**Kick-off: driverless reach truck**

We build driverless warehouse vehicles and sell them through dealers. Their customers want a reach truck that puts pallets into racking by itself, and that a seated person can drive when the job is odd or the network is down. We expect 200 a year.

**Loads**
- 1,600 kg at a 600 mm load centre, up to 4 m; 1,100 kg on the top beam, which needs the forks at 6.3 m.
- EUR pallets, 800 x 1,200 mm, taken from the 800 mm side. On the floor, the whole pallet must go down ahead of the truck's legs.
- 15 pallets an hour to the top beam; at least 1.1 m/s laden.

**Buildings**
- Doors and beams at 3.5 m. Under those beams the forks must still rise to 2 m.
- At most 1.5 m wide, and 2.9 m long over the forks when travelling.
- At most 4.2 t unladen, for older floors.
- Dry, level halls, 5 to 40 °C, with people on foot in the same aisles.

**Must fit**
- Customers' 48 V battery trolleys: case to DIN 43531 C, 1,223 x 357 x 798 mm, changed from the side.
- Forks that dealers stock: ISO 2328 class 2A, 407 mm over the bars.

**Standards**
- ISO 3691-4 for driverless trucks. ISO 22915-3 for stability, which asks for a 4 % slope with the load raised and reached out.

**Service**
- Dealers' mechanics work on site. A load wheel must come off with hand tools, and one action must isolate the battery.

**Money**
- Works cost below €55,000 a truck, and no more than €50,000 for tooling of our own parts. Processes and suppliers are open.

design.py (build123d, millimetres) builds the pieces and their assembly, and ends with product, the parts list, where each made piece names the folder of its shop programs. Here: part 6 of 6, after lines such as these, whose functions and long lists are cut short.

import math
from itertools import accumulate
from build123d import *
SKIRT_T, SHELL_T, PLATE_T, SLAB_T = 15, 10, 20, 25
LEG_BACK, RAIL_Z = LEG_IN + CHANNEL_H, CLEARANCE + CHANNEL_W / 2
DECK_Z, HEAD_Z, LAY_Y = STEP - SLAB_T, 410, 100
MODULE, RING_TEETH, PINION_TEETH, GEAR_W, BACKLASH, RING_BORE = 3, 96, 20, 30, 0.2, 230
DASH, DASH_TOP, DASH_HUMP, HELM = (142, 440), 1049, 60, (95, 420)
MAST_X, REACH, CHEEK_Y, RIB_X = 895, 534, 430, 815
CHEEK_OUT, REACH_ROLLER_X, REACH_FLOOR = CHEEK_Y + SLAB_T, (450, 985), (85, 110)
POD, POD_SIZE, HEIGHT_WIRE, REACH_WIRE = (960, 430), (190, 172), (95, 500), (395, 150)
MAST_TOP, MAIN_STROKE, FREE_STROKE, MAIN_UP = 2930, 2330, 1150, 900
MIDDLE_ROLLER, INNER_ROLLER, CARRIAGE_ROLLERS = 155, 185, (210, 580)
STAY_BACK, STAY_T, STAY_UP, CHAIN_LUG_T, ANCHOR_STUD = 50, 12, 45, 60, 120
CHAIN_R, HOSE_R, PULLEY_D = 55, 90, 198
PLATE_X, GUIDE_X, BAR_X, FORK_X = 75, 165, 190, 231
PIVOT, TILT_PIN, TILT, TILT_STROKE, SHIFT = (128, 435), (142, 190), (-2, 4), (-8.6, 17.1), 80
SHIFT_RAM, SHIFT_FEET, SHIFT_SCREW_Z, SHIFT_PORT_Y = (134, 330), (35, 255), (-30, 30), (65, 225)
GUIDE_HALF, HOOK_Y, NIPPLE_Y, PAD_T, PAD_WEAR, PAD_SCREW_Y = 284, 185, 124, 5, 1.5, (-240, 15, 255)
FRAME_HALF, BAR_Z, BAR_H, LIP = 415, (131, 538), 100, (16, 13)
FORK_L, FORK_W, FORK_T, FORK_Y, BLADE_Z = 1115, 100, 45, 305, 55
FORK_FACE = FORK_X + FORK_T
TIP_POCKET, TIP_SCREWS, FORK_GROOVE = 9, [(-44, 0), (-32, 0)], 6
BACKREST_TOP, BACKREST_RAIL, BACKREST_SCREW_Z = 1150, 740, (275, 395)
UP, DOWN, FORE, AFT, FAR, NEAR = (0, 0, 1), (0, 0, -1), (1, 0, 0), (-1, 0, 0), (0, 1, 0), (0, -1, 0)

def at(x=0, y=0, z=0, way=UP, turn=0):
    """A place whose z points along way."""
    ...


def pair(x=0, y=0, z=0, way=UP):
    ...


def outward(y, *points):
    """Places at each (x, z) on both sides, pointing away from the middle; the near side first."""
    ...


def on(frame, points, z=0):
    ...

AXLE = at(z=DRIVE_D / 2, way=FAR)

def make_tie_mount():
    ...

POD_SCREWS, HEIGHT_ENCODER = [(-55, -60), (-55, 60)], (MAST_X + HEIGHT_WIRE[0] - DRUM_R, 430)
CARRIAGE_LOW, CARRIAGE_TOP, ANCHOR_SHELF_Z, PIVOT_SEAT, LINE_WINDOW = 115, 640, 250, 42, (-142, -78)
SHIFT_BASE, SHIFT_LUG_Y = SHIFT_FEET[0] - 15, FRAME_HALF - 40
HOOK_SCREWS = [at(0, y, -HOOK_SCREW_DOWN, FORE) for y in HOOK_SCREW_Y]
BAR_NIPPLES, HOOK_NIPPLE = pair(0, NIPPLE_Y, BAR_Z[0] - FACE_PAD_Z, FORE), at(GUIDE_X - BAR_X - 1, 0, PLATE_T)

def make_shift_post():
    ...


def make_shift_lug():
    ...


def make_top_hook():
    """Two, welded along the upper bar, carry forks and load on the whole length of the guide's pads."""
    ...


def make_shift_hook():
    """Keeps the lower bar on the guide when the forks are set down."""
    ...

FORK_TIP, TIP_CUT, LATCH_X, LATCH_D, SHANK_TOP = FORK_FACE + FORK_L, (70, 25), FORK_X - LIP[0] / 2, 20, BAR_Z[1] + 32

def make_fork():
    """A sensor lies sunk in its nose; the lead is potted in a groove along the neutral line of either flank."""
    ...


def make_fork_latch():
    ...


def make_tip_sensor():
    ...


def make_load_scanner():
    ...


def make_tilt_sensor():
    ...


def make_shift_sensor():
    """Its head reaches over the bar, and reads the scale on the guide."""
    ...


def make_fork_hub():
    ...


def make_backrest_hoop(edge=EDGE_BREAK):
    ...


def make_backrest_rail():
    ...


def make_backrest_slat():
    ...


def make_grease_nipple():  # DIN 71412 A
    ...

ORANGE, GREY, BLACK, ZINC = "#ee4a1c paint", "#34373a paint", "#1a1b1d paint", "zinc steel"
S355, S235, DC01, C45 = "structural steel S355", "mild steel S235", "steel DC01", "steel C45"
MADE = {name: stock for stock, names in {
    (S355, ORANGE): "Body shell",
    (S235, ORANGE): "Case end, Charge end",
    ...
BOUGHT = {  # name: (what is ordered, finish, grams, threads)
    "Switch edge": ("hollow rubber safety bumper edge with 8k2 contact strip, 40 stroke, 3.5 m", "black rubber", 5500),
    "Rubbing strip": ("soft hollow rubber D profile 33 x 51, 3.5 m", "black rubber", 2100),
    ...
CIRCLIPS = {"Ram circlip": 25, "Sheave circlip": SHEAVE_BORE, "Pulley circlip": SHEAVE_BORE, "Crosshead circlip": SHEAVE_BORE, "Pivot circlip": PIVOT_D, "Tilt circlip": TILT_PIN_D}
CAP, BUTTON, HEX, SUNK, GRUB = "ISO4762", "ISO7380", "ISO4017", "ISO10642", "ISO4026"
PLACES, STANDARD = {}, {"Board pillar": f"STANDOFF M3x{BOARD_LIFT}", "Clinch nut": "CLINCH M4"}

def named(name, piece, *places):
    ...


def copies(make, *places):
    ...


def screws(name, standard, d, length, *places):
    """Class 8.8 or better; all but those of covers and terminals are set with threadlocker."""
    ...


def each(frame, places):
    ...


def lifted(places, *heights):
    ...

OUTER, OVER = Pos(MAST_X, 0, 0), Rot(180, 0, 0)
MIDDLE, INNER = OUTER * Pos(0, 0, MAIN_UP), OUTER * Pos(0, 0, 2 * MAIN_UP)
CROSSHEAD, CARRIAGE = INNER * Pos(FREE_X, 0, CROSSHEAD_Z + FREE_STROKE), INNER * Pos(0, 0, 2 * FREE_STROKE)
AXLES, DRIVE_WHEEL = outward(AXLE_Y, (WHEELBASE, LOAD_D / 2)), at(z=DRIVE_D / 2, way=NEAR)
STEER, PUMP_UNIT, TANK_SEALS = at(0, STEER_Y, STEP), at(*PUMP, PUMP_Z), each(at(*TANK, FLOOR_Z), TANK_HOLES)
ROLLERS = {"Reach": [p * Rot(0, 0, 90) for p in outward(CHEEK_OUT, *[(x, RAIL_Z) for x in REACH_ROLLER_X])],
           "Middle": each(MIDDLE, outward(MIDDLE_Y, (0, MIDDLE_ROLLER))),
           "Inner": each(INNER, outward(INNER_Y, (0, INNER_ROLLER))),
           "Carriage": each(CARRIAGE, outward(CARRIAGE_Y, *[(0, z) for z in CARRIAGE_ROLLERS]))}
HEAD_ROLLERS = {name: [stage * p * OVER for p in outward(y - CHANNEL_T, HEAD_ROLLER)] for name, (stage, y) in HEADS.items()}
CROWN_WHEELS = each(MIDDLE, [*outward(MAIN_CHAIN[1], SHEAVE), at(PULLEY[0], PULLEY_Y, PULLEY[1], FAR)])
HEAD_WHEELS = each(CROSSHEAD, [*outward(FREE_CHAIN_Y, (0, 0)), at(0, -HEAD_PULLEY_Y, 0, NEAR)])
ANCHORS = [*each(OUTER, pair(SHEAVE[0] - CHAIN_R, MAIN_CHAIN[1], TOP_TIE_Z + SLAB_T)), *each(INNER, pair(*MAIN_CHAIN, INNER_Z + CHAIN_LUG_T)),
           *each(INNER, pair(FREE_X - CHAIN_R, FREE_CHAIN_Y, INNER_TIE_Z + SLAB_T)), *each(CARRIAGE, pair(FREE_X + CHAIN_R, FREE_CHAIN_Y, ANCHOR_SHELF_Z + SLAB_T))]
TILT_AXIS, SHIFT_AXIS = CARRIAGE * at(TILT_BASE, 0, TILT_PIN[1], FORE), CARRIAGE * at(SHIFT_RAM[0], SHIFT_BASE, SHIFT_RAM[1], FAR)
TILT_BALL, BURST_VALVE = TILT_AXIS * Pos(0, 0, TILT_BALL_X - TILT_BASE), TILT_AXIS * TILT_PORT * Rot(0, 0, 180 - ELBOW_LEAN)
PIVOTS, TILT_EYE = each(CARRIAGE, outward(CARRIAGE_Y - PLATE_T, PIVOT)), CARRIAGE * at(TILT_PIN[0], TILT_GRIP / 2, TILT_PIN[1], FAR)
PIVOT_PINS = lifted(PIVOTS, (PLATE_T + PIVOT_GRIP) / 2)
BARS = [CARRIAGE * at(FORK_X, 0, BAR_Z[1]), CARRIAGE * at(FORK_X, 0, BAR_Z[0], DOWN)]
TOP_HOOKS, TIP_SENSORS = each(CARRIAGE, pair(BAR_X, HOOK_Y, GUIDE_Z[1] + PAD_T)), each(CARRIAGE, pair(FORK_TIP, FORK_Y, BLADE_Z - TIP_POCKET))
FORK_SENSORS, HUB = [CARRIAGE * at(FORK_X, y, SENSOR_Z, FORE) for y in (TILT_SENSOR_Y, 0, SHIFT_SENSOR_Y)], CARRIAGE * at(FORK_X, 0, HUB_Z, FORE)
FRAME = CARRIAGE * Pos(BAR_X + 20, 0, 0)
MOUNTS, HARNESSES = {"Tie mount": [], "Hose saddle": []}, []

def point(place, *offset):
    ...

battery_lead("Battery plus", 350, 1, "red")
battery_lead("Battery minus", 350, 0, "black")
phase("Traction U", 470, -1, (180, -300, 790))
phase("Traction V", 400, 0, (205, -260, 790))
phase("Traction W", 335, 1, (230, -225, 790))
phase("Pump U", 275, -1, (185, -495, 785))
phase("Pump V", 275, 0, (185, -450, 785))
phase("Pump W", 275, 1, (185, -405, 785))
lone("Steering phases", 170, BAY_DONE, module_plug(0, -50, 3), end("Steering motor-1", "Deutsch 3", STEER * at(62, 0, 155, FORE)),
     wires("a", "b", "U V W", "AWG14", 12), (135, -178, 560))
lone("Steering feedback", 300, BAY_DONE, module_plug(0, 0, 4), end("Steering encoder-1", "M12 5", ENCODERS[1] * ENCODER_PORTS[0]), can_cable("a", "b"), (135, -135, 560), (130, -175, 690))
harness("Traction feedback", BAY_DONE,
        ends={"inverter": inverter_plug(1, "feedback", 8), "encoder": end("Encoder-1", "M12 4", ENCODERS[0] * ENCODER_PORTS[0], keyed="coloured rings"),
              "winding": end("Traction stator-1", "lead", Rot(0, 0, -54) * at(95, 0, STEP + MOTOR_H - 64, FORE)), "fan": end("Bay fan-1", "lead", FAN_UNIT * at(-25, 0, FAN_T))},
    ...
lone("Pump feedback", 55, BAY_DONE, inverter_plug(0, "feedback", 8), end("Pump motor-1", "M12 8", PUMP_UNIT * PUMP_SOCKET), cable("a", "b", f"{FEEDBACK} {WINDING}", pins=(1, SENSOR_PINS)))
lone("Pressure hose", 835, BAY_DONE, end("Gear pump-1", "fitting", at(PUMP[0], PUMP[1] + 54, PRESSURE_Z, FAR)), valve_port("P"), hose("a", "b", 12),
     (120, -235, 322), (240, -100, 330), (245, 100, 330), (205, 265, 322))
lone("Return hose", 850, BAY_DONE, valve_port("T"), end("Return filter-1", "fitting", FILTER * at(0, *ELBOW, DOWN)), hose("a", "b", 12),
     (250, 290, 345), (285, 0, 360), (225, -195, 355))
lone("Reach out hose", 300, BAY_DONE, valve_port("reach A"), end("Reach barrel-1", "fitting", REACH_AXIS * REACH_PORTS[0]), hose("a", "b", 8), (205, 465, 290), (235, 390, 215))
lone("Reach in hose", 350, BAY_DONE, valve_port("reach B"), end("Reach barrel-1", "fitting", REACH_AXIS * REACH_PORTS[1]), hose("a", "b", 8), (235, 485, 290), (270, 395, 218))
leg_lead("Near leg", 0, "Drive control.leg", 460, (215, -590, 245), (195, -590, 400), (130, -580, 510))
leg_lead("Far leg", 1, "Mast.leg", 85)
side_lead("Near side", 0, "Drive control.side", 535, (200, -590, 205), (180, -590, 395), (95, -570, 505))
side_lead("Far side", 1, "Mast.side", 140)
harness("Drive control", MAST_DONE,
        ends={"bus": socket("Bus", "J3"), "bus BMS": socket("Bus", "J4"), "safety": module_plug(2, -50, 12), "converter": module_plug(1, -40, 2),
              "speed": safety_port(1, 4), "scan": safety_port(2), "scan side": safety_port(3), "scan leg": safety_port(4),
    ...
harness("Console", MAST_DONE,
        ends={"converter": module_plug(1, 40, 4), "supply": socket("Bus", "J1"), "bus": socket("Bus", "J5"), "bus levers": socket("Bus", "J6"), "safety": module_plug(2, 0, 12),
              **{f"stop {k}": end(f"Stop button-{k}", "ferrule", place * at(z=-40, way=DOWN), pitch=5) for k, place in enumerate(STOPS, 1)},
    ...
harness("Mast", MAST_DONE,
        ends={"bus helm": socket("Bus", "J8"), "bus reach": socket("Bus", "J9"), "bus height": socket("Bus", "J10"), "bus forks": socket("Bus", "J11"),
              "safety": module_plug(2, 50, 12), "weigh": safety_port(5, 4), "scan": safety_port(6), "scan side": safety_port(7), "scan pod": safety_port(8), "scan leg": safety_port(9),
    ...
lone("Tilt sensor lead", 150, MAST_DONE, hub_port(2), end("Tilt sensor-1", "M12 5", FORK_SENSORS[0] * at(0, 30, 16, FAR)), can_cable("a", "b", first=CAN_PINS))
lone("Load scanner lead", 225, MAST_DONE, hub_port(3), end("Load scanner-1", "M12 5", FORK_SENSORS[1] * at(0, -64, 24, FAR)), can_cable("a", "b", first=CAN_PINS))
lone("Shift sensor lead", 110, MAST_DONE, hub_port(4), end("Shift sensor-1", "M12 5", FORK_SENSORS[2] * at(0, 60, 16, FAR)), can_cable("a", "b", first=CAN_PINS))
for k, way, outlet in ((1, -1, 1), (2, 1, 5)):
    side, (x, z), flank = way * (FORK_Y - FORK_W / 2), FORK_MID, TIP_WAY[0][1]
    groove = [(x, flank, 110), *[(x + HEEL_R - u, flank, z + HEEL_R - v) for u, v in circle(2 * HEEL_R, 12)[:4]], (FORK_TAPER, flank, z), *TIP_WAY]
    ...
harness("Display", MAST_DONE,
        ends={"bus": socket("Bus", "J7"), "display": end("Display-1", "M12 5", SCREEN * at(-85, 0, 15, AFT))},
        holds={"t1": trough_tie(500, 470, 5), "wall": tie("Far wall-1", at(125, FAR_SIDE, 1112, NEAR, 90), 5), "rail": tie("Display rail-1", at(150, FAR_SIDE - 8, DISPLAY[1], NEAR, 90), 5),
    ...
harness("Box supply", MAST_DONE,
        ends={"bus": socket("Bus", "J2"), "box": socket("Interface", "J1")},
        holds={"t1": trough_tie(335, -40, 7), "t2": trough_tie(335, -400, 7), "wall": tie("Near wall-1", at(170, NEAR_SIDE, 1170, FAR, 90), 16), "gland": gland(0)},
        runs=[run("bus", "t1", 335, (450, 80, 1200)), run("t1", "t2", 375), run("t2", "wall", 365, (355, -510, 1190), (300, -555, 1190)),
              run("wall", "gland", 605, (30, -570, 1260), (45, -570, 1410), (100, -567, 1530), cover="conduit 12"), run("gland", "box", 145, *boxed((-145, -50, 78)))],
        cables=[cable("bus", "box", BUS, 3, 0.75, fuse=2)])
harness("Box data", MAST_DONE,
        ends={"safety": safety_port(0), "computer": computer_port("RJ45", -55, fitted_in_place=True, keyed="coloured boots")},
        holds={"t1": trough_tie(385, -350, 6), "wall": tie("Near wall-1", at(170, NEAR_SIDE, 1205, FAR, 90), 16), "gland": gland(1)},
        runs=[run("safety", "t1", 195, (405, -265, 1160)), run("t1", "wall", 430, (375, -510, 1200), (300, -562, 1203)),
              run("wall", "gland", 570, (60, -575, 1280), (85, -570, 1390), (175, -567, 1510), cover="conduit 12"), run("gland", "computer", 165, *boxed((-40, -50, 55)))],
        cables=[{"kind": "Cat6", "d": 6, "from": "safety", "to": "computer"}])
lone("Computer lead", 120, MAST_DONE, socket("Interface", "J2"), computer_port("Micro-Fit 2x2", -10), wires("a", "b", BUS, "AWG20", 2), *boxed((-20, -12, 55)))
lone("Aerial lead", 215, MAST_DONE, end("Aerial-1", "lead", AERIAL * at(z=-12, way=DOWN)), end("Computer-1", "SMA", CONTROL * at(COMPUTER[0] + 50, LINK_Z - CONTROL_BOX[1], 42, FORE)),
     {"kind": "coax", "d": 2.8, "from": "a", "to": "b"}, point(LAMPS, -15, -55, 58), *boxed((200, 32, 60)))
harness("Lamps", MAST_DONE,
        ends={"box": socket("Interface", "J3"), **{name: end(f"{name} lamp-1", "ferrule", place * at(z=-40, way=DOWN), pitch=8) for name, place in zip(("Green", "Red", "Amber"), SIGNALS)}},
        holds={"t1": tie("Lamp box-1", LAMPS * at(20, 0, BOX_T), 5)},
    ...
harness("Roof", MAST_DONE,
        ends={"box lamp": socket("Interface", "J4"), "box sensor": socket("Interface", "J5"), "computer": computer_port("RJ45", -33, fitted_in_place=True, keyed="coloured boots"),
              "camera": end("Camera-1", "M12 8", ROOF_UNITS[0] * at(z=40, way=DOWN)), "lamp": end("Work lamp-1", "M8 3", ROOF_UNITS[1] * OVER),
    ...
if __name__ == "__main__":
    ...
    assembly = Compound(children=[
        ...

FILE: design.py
        *copies(make_top_hook, *TOP_HOOKS),  # Top hook
        *copies(make_grease_nipple, *lifted([*PIVOT_PINS, TILT_EYE], 5), *[hook * HOOK_NIPPLE for hook in TOP_HOOKS], *each(BARS[1], BAR_NIPPLES)),  # Grease nipple
        *copies(make_shift_post, *each(FRAME, pair(y=FRAME_HALF - 20))),  # Shift post
        *copies(make_shift_lug, CARRIAGE * at(SHIFT_RAM[0], SHIFT_LUG_Y, SHIFT_RAM[1])),  # Shift lug
        *screws("Rod screw", HEX, 16, 50, CARRIAGE * at(SHIFT_RAM[0], SHIFT_LUG_Y + SLAB_T, SHIFT_RAM[1], FAR)),  # Rod screw
        *copies(make_shift_hook, *each(BARS[1], pair(BAR_X - FORK_X, HOOK_Y, -LIP[1]))),  # Shift hook
        *screws("Hook screw", SUNK, 12, 60, *each(BARS[1], HOOK_SCREWS)),  # Hook screw
        *copies(make_fork, *each(CARRIAGE, pair(y=FORK_Y))),  # Fork
        *copies(make_fork_latch, *each(CARRIAGE, pair(LATCH_X, FORK_Y, SHANK_TOP))),  # Fork latch
        *copies(make_tip_sensor, *TIP_SENSORS),  # Tip sensor
        *screws("Blade screw", SUNK, 3, 12, *[p for unit in TIP_SENSORS for p in on(unit, TIP_SCREWS, TIP_POCKET - 1.5)]),  # Blade screw
        *copies(make_tilt_sensor, FORK_SENSORS[0]),  # Tilt sensor
        *copies(make_load_scanner, FORK_SENSORS[1]),  # Load scanner
        *copies(make_shift_sensor, FORK_SENSORS[2]),  # Shift sensor
        *copies(make_fork_hub, HUB),  # Fork hub
        *screws("Sensor screw", CAP, 5, 12, *[p for unit in FORK_SENSORS for p in on(unit, [(-24, 0), (24, 0)], 4)], *on(HUB, [(-85, 0), (85, 0)], 4)),  # Sensor screw
        *copies(make_backrest_hoop, FRAME),  # Backrest hoop
        *copies(make_backrest_rail, FRAME * at(z=BACKREST_RAIL)),  # Backrest rail
        *copies(make_backrest_slat, *on(FRAME, [(0, 138 * k) for k in range(-2, 3)], BACKREST_RAIL + 10)),  # Backrest slat
        *screws("Backrest bolt", HEX, 16, 30, *each(FRAME, outward(FRAME_HALF + 10, *[(0, z) for z in BACKREST_SCREW_Z]))),  # Backrest bolt
        *copies(make_tie_mount, *[place for _, place in MOUNTS["Tie mount"]]),  # Tie mount
        *named("Hose saddle", make_tie_mount(), *[place for _, place in MOUNTS["Hose saddle"]]),  # Hose saddle
    ])

    def every(text):
        """Copies from a list such as "Skirt, Leg top-1, Pad screw-1..3"; a bare name gives all its copies."""
        found = []
        for item in text.split(", "):
            name, _, numbers = item.partition("-")
            first, _, last = numbers.partition("..")
            found += [item] if item[0] == "@" else [f"{name}-{k}" for k in range(int(first or 1), int(last or first or len(PLACES[name])) + 1)]
        return found

    def joined(kind, *pairs):
        """Joins from "a + b": the copies of the two are shared out in turn, near side first."""
        rows = []
        for a, b in (map(every, text.split(" + ")) for text in pairs):
            count = max(len(a), len(b))
            rows += [[a[k * len(a) // count], b[k * len(b) // count], kind] for k in range(count)]
        return rows

    def put(text, way=None, travel=150):
        return [{"put": every(text), **({"from": way, "travel": travel} if way else {})}]

    def led(text, *path):
        return [{"put": every(text), "path": path}]

    def sides(text, travel=150, inward=False):
        """The near copies from the near side, then the far ones."""
        steps = []
        for side, way in enumerate((FAR, NEAR) if inward else (NEAR, FAR)):
            lists = [every(item) for item in text.split(", ")]
            steps += put(", ".join(c for row in lists for c in row[side * len(row) // 2:(side + 1) * len(row) // 2]), way, travel)
        return steps

    def driven(text, travel=60, sign=1):
        """Screws, nuts and pins, each along its own axis."""
        ways = {}
        for copy in every(text):
            name, _, number = copy.partition("-")
            ways.setdefault(tuple(round(sign * v, 6) for v in Plane(PLACES[name][int(number) - 1]).z_dir), []).append(copy)
        return [step for way, row in ways.items() for step in put(", ".join(row), way, travel)]

    def group(name, *steps):
        return [{"group": name, "steps": sum(steps, [])}]

    def mounts_on(*names):
        return [f"{mount}-{n}" for mount, rows in MOUNTS.items() for n, (copy, _) in enumerate(rows, 1) if copy.startswith(names)]

    def stuck(*names):
        return [step for copy in mounts_on(*names) for step in driven(copy, 20)]

    def stuck_inside(name, *path):
        return [{"put": step["put"], "path": [[100 * v for v in step["from"]], *path]} for step in stuck(name)]

    def hinge(name, base, body, place, axis, **more):
        return {"name": name, "type": "hinge", "on": base, "moves": body, "at": point(place), "axis": axis, **more}

    def slide(name, base, body, place, axis, low, high):
        return {"name": name, "type": "slide", "on": base, "moves": body, "at": point(place), "axis": axis, "range": [low, high]}

    def leaf_chain(start, over, end):
        """LH1044, from its rear anchor over a sheave to its front anchor; each is (body, place)."""
        centre = Pos(over[1].position)
        arc = [[over[0], point(centre, -CHAIN_R * math.cos(a), 0, CHAIN_R * math.sin(a)), [math.sin(a), 0, math.cos(a)]] for a in (0, math.pi / 2, math.pi)]
        return {"d": 16, "finish": "steel", "through": [[start[0], point(start[1], 0, 0, 55), UP], *arc, [end[0], point(end[1], 0, 0, 55), DOWN]]}

    def anchored(numbers):
        return [step for k in numbers for step in group(f"anchor {k}", put(f"Chain anchor-{k}"), put(f"Lock nut-{k}", DOWN, ANCHOR_STUD))
                + put(f"@anchor {k}", UP, ANCHOR_STUD) + put(f"Anchor nut-{k}", DOWN, 55) + put(f"Jam nut-{k}", DOWN, 40)]

    def sheave(name, wheel, use, k):
        way = Plane(PLACES[f"{use} bearing inner"][k - 1]).z_dir
        kind, last = ("Crown", 2) if "pulley" in name else ("Sheave", 2 * k)
        spacers = put(f"{kind} spacer-{last - 1}", list(-way), 50) + put(f"{kind} spacer-{last}", list(way), 50) if use == "Crown" else []
        return group(name, put(wheel), put(f"{use} bearing inner-{k}, {use} bearing outer-{k}", list(way), 70), spacers)

    def head_rollers(stage, first):
        """They drop into the channels' tops, beside the track bars of the stage within."""
        steps = []
        for k, back in ((1, FAR), (2, NEAR)):
            name = f"{stage.lower()} roller {k}"
            steps += group(name, put(f"Head stub-{first + k}"), put(f"{stage} roller hub-{k}, {stage} roller ring-{k}", back)) + put(f"@{name}", UP)
        return steps + driven(f"Head screw-{2 * first + 1}..{2 * first + 4}") + driven(f"Wear plug-{first + 1}..{first + 2}", 25)

    WHEELS = [("near crown sheave", "Chain sheave-1", "Crown", 1), ("far crown sheave", "Chain sheave-2", "Crown", 2), ("crown pulley", "Hose pulley-1", "Crown", 3),
              ("near free sheave", "Chain sheave-3", "Crosshead", 1), ("far free sheave", "Chain sheave-4", "Crosshead", 2), ("free pulley", "Head pulley-1", "Crosshead", 3)]
    STAGES = {"Reach": "reach carriage", "Middle": "middle stage", "Inner": "inner stage", "Carriage": "fork carriage", "Outer head": "reach carriage", "Middle head": "middle stage"}
    PAYLOAD, LOAD_CENTRE, OUT = 1600, 600, [-800, 0, 0]

    order = sum([
        # chassis weldment
        put("Bulkhead"), put("Bay web", AFT), put("Ballast beam", UP, 400), put("Bay floor", AFT), put("Sill", AFT, 650), put("Skirt", AFT, 650), put("Scanner shelf", UP),
        put("Corner weight-1, Near weight", UP, 400), put("Valve shelf", UP, 400), put("Corner weight-2", UP, 400),
        put("Wheel weight-1..2", UP, 400), put("Wheel weight-3..4", UP, 400), put("Drive deck", UP),
        put("Body shell", AFT, 650), put("Shelf post, Fan plate", UP, 900), put("Hood ledge, Floor ledge, Post socket", UP, 700),
        put("Leg channel", FORE), sides("Scanner ledge, Leg sole"), sides("Leg side"), put("Leg top", FORE, 1300), put("Battery bearer", UP), put("Battery stop, Battery rail", UP),
        sides("Wheel plate", 200), sides("Leg end"), put("Leg duct", UP), sides("Stub axle"), sides("Leg nose"), sides("Fender"), sides("Fender cheek"), sides("Guard pad"),
        # load wheels
        *[group(f"load wheel {k}", put(f"Load hub-{k}"), put(f"Load tyre-{k}", out), put(f"Axle bearing inner-{2 * k - 1}, Axle bearing outer-{2 * k - 1}", back),
                put(f"Axle spacer-{k}", out), put(f"Axle bearing inner-{2 * k}, Axle bearing outer-{2 * k}", out)) + put(f"@load wheel {k}", out)
          for k, out, back in ((1, NEAR, FAR), (2, FAR, NEAR))],
        sides("Axle washer"), driven("Axle screw"),
        # drive unit and steering
        group("drive wheel", put("Drive hub"), put("Drive tyre", NEAR)),
        group("drive unit", put("Gearbox case, Gearbox input, Gearbox layshaft, Gearbox output"), put("@drive wheel", NEAR, 220), driven("Wheel bolt", 150),
              put("Slewing inner, Slewing outer", UP), driven("Slewing screw"), put("Ring gear", UP), driven("Gear screw")),
        put("@drive unit", DOWN, 450), driven("Deck screw"), stuck("Drive"), put("Traction stator, Traction rotor", UP), driven("Motor screw"), put("Brake", UP),
        driven("Brake screw", 80),
        group("steering unit", put("Steering motor, Steering shaft"), put("Steering pinion", DOWN), put("Pinion washer", DOWN), driven("Pinion screw")),
        put("@steering unit", UP), driven("Steering screw"), put("Encoder, Steering encoder", UP), driven("Encoder screw"),
        # hydraulic supply, switchgear and low sensors
        driven("Lead bush", 30), stuck_inside("Skirt", [0, 0, 1100]), stuck("Body", "Bulkhead"), put("Leg scanner, Side scanner", DOWN), driven("Leg scanner screw", 120),
        group("tank", put("Oil tank"), driven("Filter seal, Filler seal, Strainer seal"), put("Return filter, Filler cap", UP, 380), driven("Suction strainer", 100),
              group("suction", put("Suction elbow"), put("Hose clip-1", FAR), put("Hose clip-2", UP)), put("@suction", NEAR, 40)),
        led("@tank", [0, 0, 1], [-6, 0, 0], [0, 0, 300], [-32, 0, 0], [0, 0, 800]), led("Tank strap", [0, 0, 150], [-60, 0, 0], [0, 0, 600]), driven("Strap screw"),
        led("Pump shelf", [0, 0, 200], [0, 8, 0], [60, 0, 0], [0, 0, 190], [0, 50, 0], [0, 0, 500]), led("Shelf screw-1", [0, 0, 800]), led("Shelf screw-2..3", [0, 0, 250], [40, 60, 0], [0, 0, 550]),
        group("power panel", put("Cooling plate"), put("Inverter, Contactor, Fuse block", AFT), driven("Switchgear screw", 100), put("Plus bar, Minus bar, Fuse link", AFT),
              driven("Bar nut")),
        put("Steering driver", UP, 700), driven("Module screw-1..2", 700), led("@power panel", [-38, 0, 0], [0, 0, 600]), driven("Panel screw", 120), driven("Rubber mount"),
        group("pump unit", put("Pump motor"), put("Gear pump", DOWN), driven("Pump screw", 170)), put("@pump unit", UP, 900), driven("Mount screw"),
        put("Valve block", UP, 300), driven("Valve screw"), driven("Pressure sensor"), driven("Cable grommet", 30), put("Bay fan", UP, 400),
        led("Fan screw-1", [0, -60, 0], [115, 0, 0], [0, 0, 550]), led("Fan screw-2", [0, -60, 0], [0, 0, 650]),
        put("Safety scanner-1..2", DOWN), driven("Scanner screw-1..8", 120), put("Reach encoder", UP, 450), driven("Foot screw-1..2", 100),
        group("reach ram", put("Reach barrel, Reach rod"), sides("Ram block", 40)), put("@reach ram", FORE, 450),
        driven("Ram screw"), put("Window liner, Reach hose clamp-1", FORE), driven("Clamp screw-1..2"),
        # guard, welded as a cage
        group("guard", put("Console trough"), put("Near wall", NEAR), put("Far wall", FAR), put("Post boss", DOWN), driven("Button plate"), put("Roof hoop", UP), put("Roof bar", UP),
              put("Roof brow", FORE), put("Roof slat", UP), put("Roof plate", UP), put("Box carrier", FORE), put("Display rail", DOWN),
              put("Board pillar-1..6", DOWN), driven("Trough grommet, Roof bush", 30), driven("Stop button-2..4, Reset button"), driven("Button nut-3..6"), driven("Wall screw")),
        put("@guard", UP, 800), led("Post bolt-1..2", [0, 0, 120], [0, 250, 0], OUT), led("Post bolt-3..4", [0, 0, 120], [0, -250, 0], OUT), driven("Trough screw", 200),
        led("Converter, Safety controller", [-100, 0, 0], [0, 0, 250], [500, 0, 0]), driven("Module screw-3..6", 200), put("Bus board", UP, 200), driven("Board screw-1..6", 200),
        stuck_inside("Console", [40, 0, 0], [0, 0, 180], [500, 0, 0]),
        # reach carriage
        group("reach carriage", put("Reach floor"), sides("Reach cheek"), put("Toe bar", FORE), put("Upright cap", UP), put("Upright rib", AFT), stuck("Upright"),
              put("Ram lug, Hose guide", UP), driven("Roller stub-1..4"), sides("Reach roller hub, Reach roller ring"), put("Wire post", UP),
              put("Reach hose clamp-2", AFT), driven("Clamp screw-3..4"), stuck("Reach", "Hose")),
        put("@reach carriage", FORE, 1250), driven("Ram pin", 80), driven("Ram circlip", 20, -1), driven("Cheek screw"),
        led("Wheel guard", [60, -60, 0]), led("Far wheel guard", [60, 60, 0]), driven("Guard screw"),
        # mast
        group("inner stage", put("Inner foot"), put("Inner channel, Clamp bracket", UP), put("Inner tie, Inner head", AFT), put("Tie rib, Chain lug", AFT), driven("Roller stub-7..8"), sides("Track bar-3..4"),
              sides("Inner roller hub, Inner roller ring"), put("Free barrel, Free rod", UP, 2900), driven("Free ram screw"), anchored(range(3, 7)),
              put("Large hose clamp-2, Hose clamp-1", AFT), driven("Line screw-3..6")),
        *[sheave(*wheel) for wheel in WHEELS],
        group("middle stage", put("Middle band"), put("Sheave cheek", UP), put("Middle crown", UP), put("Middle channel", FORE), put("Pulley lug", UP),
              driven("Roller stub-5..6"), sides("Track bar-1..2"), sides("Middle roller hub, Middle roller ring"), put("@near crown sheave", DOWN), put("@far crown sheave", DOWN),
              put("@crown pulley", UP), driven("Sheave pin", 80), driven("Pulley pin", 120), driven("Sheave circlip, Pulley circlip", 20, -1),
              put("@inner stage", DOWN, 3900), put("Middle foot", DOWN), driven("Stage screw"), head_rollers("Middle head", 2)),
        group("mast", put("Mast base"), put("Outer channel", UP), put("Outer tie, Outer crown", AFT, 200), put("Ram stay, Base gusset, Crown gusset", AFT), put("Mast brace, Screen bar", AFT, 200),
              driven("Trunnion"), sides("Mast foot"), stuck("Outer"),
              put("Main barrel, Main rod", FORE, 300), driven("Base screw"), driven("Stay screw", 100), anchored((1, 2)), put("Large hose clamp-1", AFT), driven("Line screw-1..2"),
              put("@middle stage", UP, 2900), head_rollers("Outer head", 0), driven("Lift screw"), put("Mast screen", AFT), sides("Side screen"), driven("Screen washer"), driven("Screen screw"),
              *[group(f"pin block {k}", put(f"Pin block-{k}"), put(f"Trunnion bush-{k}", back)) + put(f"@pin block {k}", out) for k, out, back in ((1, NEAR, FAR), (2, FAR, NEAR))]),
        led("@mast", [0, 0, 50], [900, 0, 0]), driven("Block bolt"), put("Mast shim", FORE, 250), driven("Mast bolt"),
        *[group(f"ram pipe {k}", put(f"Ram pipe-{k}"), driven(f"Pipe nut-{k}, Pipe nut-{k + 2}", 30, -1)) for k in (1, 2)],
        group("manifold", put("Lift manifold"), put("@ram pipe 1", NEAR), put("@ram pipe 2", FAR)),
        *[led(name, *first, [0, 0, 400], [0, -900, 0]) for name, *first in (("@manifold", [-87, 0, 0]), ("Manifold screw",), ("Lift fitting", [-15, 0, 0]), ("Free fitting", [0, 15, 0]))],
        # fork carriage
        group("shift guide", put("Shift guide"), put("Pivot lug, Tilt lug", AFT), sides("Guide end"), driven("Top pad, Face pad, Shift scale"), driven("Pad screw"),
              put("Shift barrel, Shift rod", AFT), driven("Shift screw")),
        group("fork carriage", put("Carriage plate"), put("Anchor shelf", AFT), put("Carriage rib", FORE), sides("Roller plate"), driven("Roller stub-9..12"), driven("Pivot bush"),
              sides("Carriage roller hub, Carriage roller ring"), put("Hose clamp-2", AFT), driven("Line screw-7..8"), anchored((7, 8)),
              put("Tilt barrel, Tilt rod, Tilt strut", FORE), driven("Tilt screw"), driven("Burst valve", 20), put("@shift guide", FORE), driven("Pivot pin"), driven("Pivot circlip", 20, -1),
              driven("Tilt pin", 300), driven("Tilt circlip", 15, -1), driven("Grease nipple-1..3"), put("Wire arm", UP), driven("Arm screw")),
        put("@fork carriage", UP, 600), put("Carriage stop", UP), driven("Stop screw"),
        group("crosshead", put("Crosshead pin"), put("@free pulley", FAR, 250), put("Pulley spacer", FAR, 250), put("@near free sheave", FAR, 250),
              put("Sheave spacer-5", FAR, 250), put("Crosshead", FAR), put("Sheave spacer-6", FAR), put("@far free sheave", FAR), put("Crosshead circlip", FAR)),
        led("@crosshead", [0, 0, 22], [-250, 0, 0]), driven("Crosshead screw"), put("Hose keeper", AFT, 250), driven("Keeper screw", 250),
        driven("Keeper bolt", 130), driven("Keeper nut", 30), put("Pulley guard", UP), driven("Pulley guard screw"),
        group("shift frame", put("Lower backing"), put("Shift post", UP), put("Bar backing", UP), put("Upper bar, Lower bar", FORE),
              put("Shift lug, Top hook", AFT), driven("Grease nipple-4..7")),
        led("@shift frame", [0, 0, 30], [200, 0, 0]), led("Shift hook-1", [0, 60, 0], [0, 0, -150]), led("Shift hook-2", [0, -60, 0], [0, 0, -150]), driven("Hook screw", 80), driven("Rod screw"),
        sides("Fork", 200), driven("Fork latch"), put("Tilt sensor, Load scanner, Shift sensor, Fork hub", FORE), driven("Sensor screw"),
        stuck("Fork"), put("Tip sensor", UP), driven("Blade screw"),
        group("backrest", put("Backrest hoop"), put("Backrest rail", FORE), put("Backrest slat", FORE)), put("@backrest", UP, 400), driven("Backrest bolt"),
        # sensors, computer and console gear; the clinch nuts go in before the boxes are folded
        put("Height encoder", FAR), driven("Foot screw-3..4"),
        group("pod", put("Scanner pod"), driven("Clinch nut-9..12", 20), put("Safety scanner-3", NEAR), driven("Scanner screw-9..12", 100), driven("Scanner nut")),
        put("@pod", NEAR), driven("Box screw-5..6", 150),
        group("control box", put("Control box"), put("Cover post", NEAR), driven("Clinch nut-1..4", 20), put("Board pillar-7..10", FAR),
              driven("Conduit gland"), driven("Gland nut", 20), put("Interface board, Computer", NEAR),
              driven("Board screw-7..10, Computer screw", 150)),
        put("@control box", NEAR), group("lamp box", put("Lamp box"), driven("Clinch nut-5..8", 20), driven("Aerial"), driven("Aerial nut", 20)), put("@lamp box", NEAR), driven("Box screw-1..4", 150),
        group("camera", put("Camera foot"), driven("Camera"), driven("Camera screw")), put("@camera", UP), put("Work lamp, Top sensor", UP), driven("Roof screw", 20),
        stuck("Near", "Far", "Display", "Lamp"), led(", ".join(mounts_on("Roof")), [-10, 0, 0], [0, 0, -250], [0, 100, 0], OUT), put("Display", NEAR), driven("Display screw"),
        # battery and bumper
        group("battery", put("Case floor"), put("Case back", AFT), put("Case front", FORE), put("Case end", NEAR), put("Charge end", FAR), put("Battery pack", UP, 800), driven("Pack screw", 800),
              put("Case lid", UP), driven("Lid screw")),
        put("@battery", NEAR, 1300), sides("Battery retainer"), driven("Retainer screw"),
        put("Bumper rail, Lower rail", AFT, 1350), put("Side rail", NEAR), put("Far side rail", FAR), driven("Bumper screw"), put("Switch edge, Rubbing strip", AFT, 1350),
        # cab and covers
        *[led(name, [0, 0, 560], [0, -200, 0], OUT) for name in ("Floor plate", "Floor screw")],
        group("dash", put("Dash panel"), put("Dash cheek", AFT), put("Dash top", UP), put("Dash lug", NEAR), put("Helm sensor, Helm shaft", UP), driven("Helm screw"), put("Dash cover", UP),
              driven("Dash washer"), driven("Dash cover screw"), put("Steering wheel", UP), driven("Hub screw")),
        *[led(name, [0, 0, 30], [0, -170, 0], OUT) for name in ("@dash", "Dash screw", "Pedal", "Pedal screw")], driven("Dash bolt", 800), put("Floor mat", UP), led("Battery plug", OUT),
        group("hood", put("Seat deck"), put("Motor cover", DOWN), put("Seat", UP), driven("Seat screw")),
        led("@hood", [0, 0, 60], [0, 185, 0], OUT), led("Hood screw", [0, 0, 170], [0, 150, 0], OUT), put("Step trim", UP),
        group("console", put("Console cover"), put("Stop button-1, Key switch, Lever unit, Armrest", UP), driven("Button nut-1..2, Lever screw")),
        put("@console", UP, 100), driven("Console washer"), driven("Console screw"),
        group("pod cover", put("Pod cover"), put("Slot trim-3", AFT)), group("control cover", put("Control cover"), put("Slot trim-1", FORE)),
        group("lamps", put("Lamp cover"), put("Slot trim-2", AFT), put("Green lamp, Red lamp, Amber lamp", NEAR), driven("Lamp nut")),
        *[put(name, NEAR) for name in ("@pod cover", "@control cover", "@lamps")], driven("Cover screw, Cover latch", 12),
    ], [])

    product = {
        "name": "Autonomous reach truck, 1.6 t",
        "yearly": 200,
        "pieces": {
            **{name: {"folder": name.lower().replace(" ", "_"), "material": material, "finish": finish} for name, (material, finish) in MADE.items()},
            **{name: dict(zip(("bought", "finish", "grams", "threads"), row)) for name, row in BOUGHT.items() if name in PLACES},
            **{name: {"bought": f"circlip DIN 471 {d}", "finish": "blackened steel", "material": "spring steel"} for name, d in CIRCLIPS.items()},
            "Hose saddle": {"bought": "weld-on tie saddle 28 x 28", "finish": GREY, "material": S235},
            **{name: {"bought": size} for name, size in STANDARD.items()},
        },
        "bodies": {
            "chassis": ["Bulkhead-1"],
            "drive head": every("Gearbox case, Slewing outer, Slewing screw, Ring gear, Gear screw"),
            "drive wheel": every("Drive hub, Drive tyre, Wheel bolt, Gearbox output"),
            "layshaft": every("Gearbox layshaft"),
            "traction rotor": every("Traction rotor, Gearbox input"),
            "steering pinion": every("Steering shaft, Steering pinion, Pinion washer, Pinion screw"),
            "near load wheel": every("Load hub-1, Load tyre-1, Axle bearing outer-1..2"),
            "far load wheel": every("Load hub-2, Load tyre-2, Axle bearing outer-3..4"),
            "steering wheel": every("Helm shaft, Steering wheel, Hub screw"),
            "reach carriage": every(
                "Reach cheek, Reach floor, Toe bar, Upright rib, Upright cap, Ram lug, Hose guide, Roller stub-1..4, Reach roller hub, Reach rod, Ram pin, Ram circlip, "
                "Height encoder, Foot screw-3..4, Wire post, Lift manifold, Manifold screw, Reach hose clamp-2, Large hose clamp-1, Clamp screw-3..4, Line screw-1..2, Pin block, Trunnion bush, Block bolt, "
                "Mast bolt, Scanner pod, Pod cover, Box screw-5..6, Cover screw-7..10, Clinch nut-9..12, Slot trim-3, Safety scanner-3, Scanner screw-9..12, Scanner nut, Outer channel, Mast base, Outer tie, "
                "Mast brace, Screen bar, Mast screen, Screen washer, Screen screw, Mast shim, Ram stay, Stay screw, "
                "Cheek screw, Ram pipe, Pipe nut, Lift fitting, Free fitting, Base gusset, Crown gusset, Side screen, Head stub-1..2, Head screw-1..4, Outer head roller hub, Wear plug-1..2, "
                "Outer crown, Trunnion, Mast foot, Main barrel, Base screw, Chain anchor-1..2, Lock nut-1..2, Anchor nut-1..2, Jam nut-1..2") + mounts_on("Reach", "Upright", "Hose", "Outer"),
            "middle stage": every(
                "Middle channel, Middle foot, Stage screw, Middle band, Sheave cheek, Middle crown, Pulley lug, Roller stub-5..6, Middle roller hub, Main rod, "
                "Track bar-1..2, Head stub-3..4, Head screw-5..8, Middle head roller hub, Wear plug-3..4, "
                "Lift screw, Crown bearing inner, Sheave spacer-1..4, Sheave pin, Sheave circlip, Crown spacer, Pulley pin, Pulley circlip, Keeper bolt, Keeper nut"),
            "inner stage": every(
                "Inner channel, Inner foot, Inner tie, Tie rib, Inner head, Clamp bracket, Pulley guard, Pulley guard screw, Roller stub-7..8, Inner roller hub, Track bar-3..4, Free barrel, "
                "Free ram screw, Large hose clamp-2, Hose clamp-1, Line screw-3..6, Chain lug, Chain anchor-3..6, Lock nut-3..6, Anchor nut-3..6, Jam nut-3..6, Carriage stop, Stop screw"),

            "crosshead": every("Free rod, Crosshead, Crosshead screw, Hose keeper, Keeper screw, Crosshead bearing inner, Sheave spacer-5..6, Pulley spacer, Crosshead pin, Crosshead circlip"),
            "fork carriage": every(
                "Roller plate, Carriage plate, Carriage rib, Anchor shelf, Roller stub-9..12, Carriage roller hub, Wire arm, Arm screw, Pivot bush, Tilt barrel, Tilt screw, Burst valve, "
                "Hose clamp-2, Line screw-7..8, Chain anchor-7..8, Lock nut-7..8, Anchor nut-7..8, Jam nut-7..8"),
            "tilt rod": every("Tilt rod"),
            "tilt strut": every("Tilt strut"),
            "tilt frame": every(
                "Shift guide, Guide end, Pivot lug, Tilt lug, Pivot pin, Pivot circlip, Tilt pin, Tilt circlip, Grease nipple-1..3, Top pad, Face pad, Pad screw, Shift scale, "
                "Shift barrel, Shift screw"),
            "forks": every(
                "Upper bar, Lower bar, Bar backing, Lower backing, Top hook, Grease nipple-4..7, Shift post, Shift lug, Shift rod, Rod screw, Shift hook, Hook screw, Fork, Fork latch, "
                "Tip sensor, Blade screw, Tilt sensor, Load scanner, Shift sensor, Fork hub, Sensor screw, Backrest hoop, Backrest rail, Backrest slat, Backrest bolt") + mounts_on("Fork"),
            **{name: [wheel, f"{use} bearing outer-{k}"] for name, wheel, use, k in WHEELS},
            **{f"{stage.lower()} roller {k}": [f"{stage} roller ring-{k}"] for stage, row in (ROLLERS | HEAD_ROLLERS).items() for k in range(1, len(row) + 1)},
        },
        "joins": [
            *joined("weld", "Bulkhead + Bay web, Bay floor, Skirt, Drive deck, Body shell, Hood ledge, Leg channel, Leg top",
                    "Skirt + Sill, Scanner shelf, Body shell, Leg side", "Sill + Bay floor, Leg side",
                    "Bay web + Bay floor", "Ballast beam + Bulkhead, Bay web", "Drive deck + Bay web, Body shell",
                    "Body shell + Shelf post-3, Floor ledge, Post socket", "Bay web-2, Corner weight-1 + Valve shelf", "Near weight + Shelf post-1..2", "Leg channel + Leg sole",
                    "Leg channel + Leg top", "Leg side + Leg sole", "Leg side + Leg top", "Leg top + Battery bearer", "Leg channel + Wheel plate",
                    "Leg top + Battery stop", "Battery bearer + Battery stop", "Leg sole + Wheel plate", "Leg top + Wheel plate",
                    "Wheel plate + Stub axle", "Wheel plate + Leg nose", "Wheel plate + Fender", "Fender + Fender cheek", "Leg side + Guard pad",
                    "Wheel plate + Leg end", "Leg top + Leg end", "Leg sole + Leg end", "Leg side + Leg end", "Bay web + Wheel weight-1..2", "Bay web + Wheel weight-3..4",
                    "Bay web-1 + Near weight", "Bay web-2 + Corner weight", "Scanner shelf + Near weight, Corner weight-1", "Battery rail-1 + Bulkhead, Battery bearer", "Battery rail-2 + Battery bearer",
                    "Wheel plate + Leg duct", "Leg top + Leg duct", "Leg channel + Scanner ledge", "Fan plate + Bulkhead, Drive deck"),
            # the roof plate is welded to the hoop as well, across a root gap
            *joined("weld", "Console trough + Near wall, Far wall", "Near wall, Far wall + Post boss", "Roof hoop + Near wall, Far wall, Roof bar, Roof brow, Display rail",
                    "Roof bar + Roof slat, Roof plate", "Roof brow + Roof slat, Box carrier", "Seat deck + Motor cover", "Dash panel + Dash cheek, Dash top, Dash lug",
                    "Case floor + Case back, Case front, Case end, Charge end", "Case back + Case end, Charge end", "Case front + Case end, Charge end", "Control box + Cover post",
                    "Far wall + Button plate"),
            *joined("weld", "Reach floor + Reach cheek, Ram lug, Hose guide", "Toe bar + Reach cheek", "Reach cheek + Upright cap", "Reach cheek + Upright rib",
                    "Reach cheek + Roller stub-1..4", "Middle channel, Inner channel + Roller stub-5..8", "Roller plate + Roller stub-9..12",
                    "Middle channel, Inner channel + Track bar", "Outer channel + Base gusset", "Outer channel + Crown gusset", "Outer crown + Crown gusset",
                    "Mast base + Outer channel, Base gusset", "Outer tie-1 + Outer channel",
                    "Outer tie-2 + Outer channel", "Outer crown + Outer channel", "Outer channel + Trunnion", "Outer channel + Mast foot",
                    "Mast brace + Outer channel, Outer tie-1", "Outer tie-2 + Screen bar", "Tie rib + Inner tie, Inner channel",
                    "Middle band + Sheave cheek, Middle crown, Middle channel", "Middle crown + Middle channel, Pulley lug", "Sheave cheek + Middle channel",
                    "Inner foot + Inner channel, Clamp bracket", "Inner tie + Inner channel", "Inner head + Inner channel",
                    "Outer tie + Ram stay", "Inner channel + Chain lug", "Inner foot + Chain lug"),
            *joined("weld", "Carriage plate + Anchor shelf, Carriage rib, Roller plate", "Shift guide + Pivot lug, Tilt lug, Guide end", "Bar backing + Shift post, Upper bar, Top hook",
                    "Lower backing + Shift post, Lower bar", "Anchor shelf + Roller plate", "Carriage rib + Roller plate",
                    "Shift post-2 + Shift lug", "Backrest hoop + Backrest rail, Backrest slat", "Backrest rail + Backrest slat"),
            *joined("press", "Load hub + Load tyre", "Load hub + Axle bearing outer", "Drive hub + Drive tyre", "Pivot lug-1..2 + Pivot pin", "Tilt lug-2 + Tilt pin",
                    "Pin block + Trunnion bush", "Roller plate + Pivot bush", "Console trough + Board pillar-1..6", "Control box + Board pillar-7..10",
                    "Roller stub + Reach roller hub, Middle roller hub, Inner roller hub, Carriage roller hub", "Head stub + Outer head roller hub, Middle head roller hub",
                    "Control box, Lamp box, Scanner pod + Clinch nut", "Roof plate + Roof bush", "Wheel plate + Lead bush-1..2", "Leg top + Lead bush-3..4", "Bulkhead + Lead bush-5..8",
                    "Filter seal, Filler seal, Strainer seal + Return filter, Filler cap, Suction strainer", "Suction elbow + Suction strainer, Gear pump",
                    "Battery pack + Battery plug",  # held by its sprung contacts, and pulled by hand
                    *[f"{wheel} + {use} bearing outer-{k}" for _, wheel, use, k in WHEELS]),
            *joined("snap", *[f"{name} + {name.replace('circlip', 'pin')}" for name in CIRCLIPS], "Oil tank + Filter seal, Filler seal, Strainer seal",
                    "Console trough + Trough grommet", "Fan plate + Cable grommet"),
            *joined("clamp", "Hose clip + Suction elbow"), *joined("crimp", "Pipe nut-1..2 + Ram pipe", "Pipe nut-3..4 + Ram pipe"),
            *joined("glue", "Bumper rail, Side rail, Far side rail + Switch edge", "Lower rail + Rubbing strip"),  # their feet clip into the rails, and come out for the screws
            *joined("glue", "Floor plate + Floor mat", "Body shell + Step trim", "Console cover + Armrest", "Shift guide + Shift scale",
                    "Bulkhead + Window liner", "Control cover, Lamp cover, Pod cover + Slot trim"),
            *[[copy, f"{mount}-{n}", kind] for mount, kind in (("Tie mount", "glue"), ("Hose saddle", "weld")) for n, (copy, _) in enumerate(MOUNTS[mount], 1)],
        ],
        # The forks are set by hand in the bar's notches, and seat, pedals, levers and buttons move within themselves; none has a joint here
        # The controller centres the side shift before the forks come down or are drawn back between the legs.
        "joints": [
            hinge("steer", "chassis", "drive head", at(z=HEAD_Z + 15), UP, range=[-180, 180]),
            hinge("travel", "drive head", "drive wheel", AXLE, FAR),
            slide("reach", "chassis", "reach carriage", at(REACH_ROLLER_X[1], 0, RAIL_Z), FORE, 0, REACH),
            slide("main lift", "reach carriage", "middle stage", MIDDLE * at(z=MIDDLE_ROLLER), UP, -MAIN_UP, MAIN_STROKE - MAIN_UP),
            slide("inner lift", "middle stage", "inner stage", INNER * at(z=INNER_ROLLER), UP, -MAIN_UP, MAIN_STROKE - MAIN_UP),
            slide("free lift", "inner stage", "fork carriage", CARRIAGE * at(z=CARRIAGE_ROLLERS[0]), UP, -2 * FREE_STROKE, 0),
            slide("free ram", "inner stage", "crosshead", CROSSHEAD, UP, -FREE_STROKE, 0),
            hinge("tilt", "fork carriage", "tilt frame", CARRIAGE * at(PIVOT[0], 0, PIVOT[1]), NEAR, range=TILT),
            slide("tilt ram", "fork carriage", "tilt rod", TILT_AXIS, FORE, *TILT_STROKE),
            hinge("tilt strut", "tilt rod", "tilt strut", TILT_BALL, NEAR, range=[-2, 2]),
            slide("side shift", "tilt frame", "forks", SHIFT_AXIS, FAR, -SHIFT, SHIFT),
            hinge("layshaft", "drive head", "layshaft", at(0, LAY_Y, 330), UP),
            hinge("traction rotor", "drive head", "traction rotor", at(z=HEAD_Z), UP),
            hinge("steering pinion", "chassis", "steering pinion", STEER, UP),
            hinge("near load wheel", "chassis", "near load wheel", AXLES[0], FAR),
            hinge("far load wheel", "chassis", "far load wheel", AXLES[1], FAR),
            hinge("steering wheel", "chassis", "steering wheel", at(*HELM, DASH_TOP + 60), UP),
            *[hinge(name, "middle stage" if use == "Crown" else "crosshead", name, place, FAR) for (name, _, use, _), place in zip(WHEELS, CROWN_WHEELS + HEAD_WHEELS)],
            *[hinge(f"{stage.lower()} roller {k}", body, f"{stage.lower()} roller {k}", place * Pos(0, 0, 27), FAR)
              for stage, body in STAGES.items() for k, place in enumerate((ROLLERS | HEAD_ROLLERS)[stage], 1)],
        ],
        "loops": [{"between": ["tilt frame", "tilt strut"], "at": point(CARRIAGE, TILT_PIN[0], 0, TILT_PIN[1]), "axis": FAR}],
        "couples": [
            {"follows": "steering pinion", "drive": "steer", "ratio": -RING_TEETH / PINION_TEETH, "between": ["Steering pinion-1", "Ring gear-1"]},
            {"follows": "layshaft", "drive": "travel", "ratio": -5, "between": ["Gearbox layshaft-1", "Gearbox output-1"], "unit": True},
            {"follows": "traction rotor", "drive": "layshaft", "ratio": -4, "between": ["Gearbox input-1", "Gearbox layshaft-1"], "unit": True},
            {"follows": "inner lift", "drive": "main lift", "ratio": 1, "cable": True},
            {"follows": "free ram", "drive": "free lift", "ratio": 0.5, "cable": True},
        ],
        # Rated forces at 180 bar and peaks at the 200 bar relief; the free lift's chains halve its ram's force.
        # A cylinder's "brake" is its load-holding valve
        # One spool feeds both lifts: the free lift (133 bar laden) runs out before the main lift (164 bar) starts; here they are two axes
        # Lifts and tilt push one way, and come back by weight.
        # The lift speeds are those at rated force: 35 l/min, 12.5 kW at the pump's shaft. Empty, the pump runs faster, for 330 and 660.
        "drives": [
            {"joint": "travel", "by": ["Traction stator-1", "Traction rotor-1"], "rated": 740, "peak": 1700, "speed": 480, "brake": True, "with": "steer"},
            {"joint": "steer", "by": ["Steering motor-1", "Steering shaft-1"], "rated": 330, "peak": 500, "speed": 90},
            {"joint": "reach", "by": ["Reach barrel-1", "Reach rod-1"], "rated": 20000, "peak": 23000, "speed": 200, "brake": True},
            {"joint": "main lift", "by": ["Main barrel-1", "Main rod-1"], "rated": 49900, "peak": 55400, "speed": 210, "brake": True},
            {"joint": "free lift", "by": ["Free barrel-1", "Free rod-1"], "rated": 25400, "peak": 28200, "speed": 420, "brake": True},
            {"joint": "tilt", "by": ["Tilt barrel-1", "Tilt rod-1"], "rated": 13700, "peak": 15200, "speed": 3, "brake": True},
            {"joint": "side shift", "by": ["Shift barrel-1", "Shift rod-1"], "rated": 26500, "peak": 29400, "speed": 80, "brake": True},
        ],
        # Capacity plate: 1,600 kg up to 4.5 m, 1,300 kg at full height; reached out, these stand on slopes of 4.3 and 4.1% with the mast's sway (ISO 22915-3 asks 4).
        # The safety controller weighs each load in the free lift, by the lift line's pressure (0.69 bar for 10 kg). It refuses more than 1,600 kg,
        # and with more than 1,300 kg it stops the lift at 4.5 m.
        "tools": [{"on": "Fork-1", "at": point(CARRIAGE, FORK_FACE + LOAD_CENTRE, 0, BLADE_Z), "payload_kg": PAYLOAD}],
        "rolls": {"along": FORE, "wheels": [["travel", "Drive tyre-1"], ["near load wheel", "Load tyre-1"], ["far load wheel", "Load tyre-2"]], "driven_by": "travel"},
        # 48 V: battery, plug, 355 A fuse, contactor, bars, then the traction (150 A) and pump (275 A laden, 305 A at 180 bar, 15% duty) inverters,
        # which share a limit of 320 A; 15 A fuses feed steering and converter. The plug stands in the open foot well, and one pull isolates all of them.
        # 24 V, 10 A: the key starts the converter; the bus board's fused branches feed safety controller, the drives' logic, control box, display, levers and CAN sensors.
        # Each motor has three phase leads and a feedback cable to its own controller; these take their orders by CAN ("Drive control").
        # Both inverters read a thermistor in their motor's winding and cut back when it is hot; the traction inverter also feeds the bay's fan (48 V, 0.5 A).
        # The steering encoder is absolute over the motor's 192 turns, and its driver passes the angle on to the safety controller. This reads speed and direction
        # on the travel encoder's second output, and picks the scanners' field set by all three. The mast retracts only while the leg scanners' fields are clear.
        # At every start, and once the fence round the bay is broken, it blocks retracting and lowering until the reset button is pressed ("Console").
        # The safety controller holds the contactor, whose mirror contact it reads back, the brake, and two torque-off channels to each of the three motor controllers.
        # It drops them for any of the four stop buttons and the key ("Console"), the bumper edge, the seat switch and the seven scanners ("Drive control", "Mast").
        # It also reads the pedals and the pressure sensor, and works the valves ("Mast").
        # Reach and height encoders and the fork hub, with tilt, shift, load and tip sensors, hang on "Mast"; lamps and roof units on the interface board.
        "cables": [
            *[leaf_chain(("reach carriage", ANCHORS[k]), ("middle stage", CROWN_WHEELS[k]), ("inner stage", ANCHORS[k + 2])) for k in (0, 1)],
            *[leaf_chain(("inner stage", ANCHORS[k + 4]), ("crosshead", HEAD_WHEELS[k]), ("fork carriage", ANCHORS[k + 6])) for k in (0, 1)],
            {"d": 1.5, "finish": "steel", "through": [["reach carriage", point(OUTER, *HEIGHT_WIRE, HEIGHT_ENCODER[1] + 80), UP], ["fork carriage", point(CARRIAGE, *HEIGHT_WIRE, CARRIAGE_TOP), UP]]},
            {"d": 1.5, "finish": "steel", "through": [["chassis", [350, *REACH_WIRE], FORE], ["reach carriage", [514, *REACH_WIRE], FORE]]},
        ],
        "harnesses": HARNESSES,
        "order": order,
        "show": [
            {"move": {"side shift": 70, "main lift": 150}, "light": True, "seconds": 0.8},
            {"move": {"reach": REACH, "tilt": TILT[0]}, "seconds": 1},
            {"move": {"main lift": 260, "tilt": TILT[1]}, "seconds": 0.6},
            {"move": {"reach": 0, "side shift": 0}, "seconds": 1},
            {"move": {"main lift": -MAIN_UP}, "seconds": 1},
            {"move": {"free lift": 400 - 2 * FREE_STROKE}, "seconds": 1},
            {"move": {"travel": -300}, "seconds": 1},
            {"move": {"steer": 90, "steering wheel": 360}, "seconds": 0.6},
        ],
        "carries": [{"on": every("Fork"), "newtons": round(9.81 * PAYLOAD)}],
        "spec": {"grams": 3190000, "volts": 48},
    }
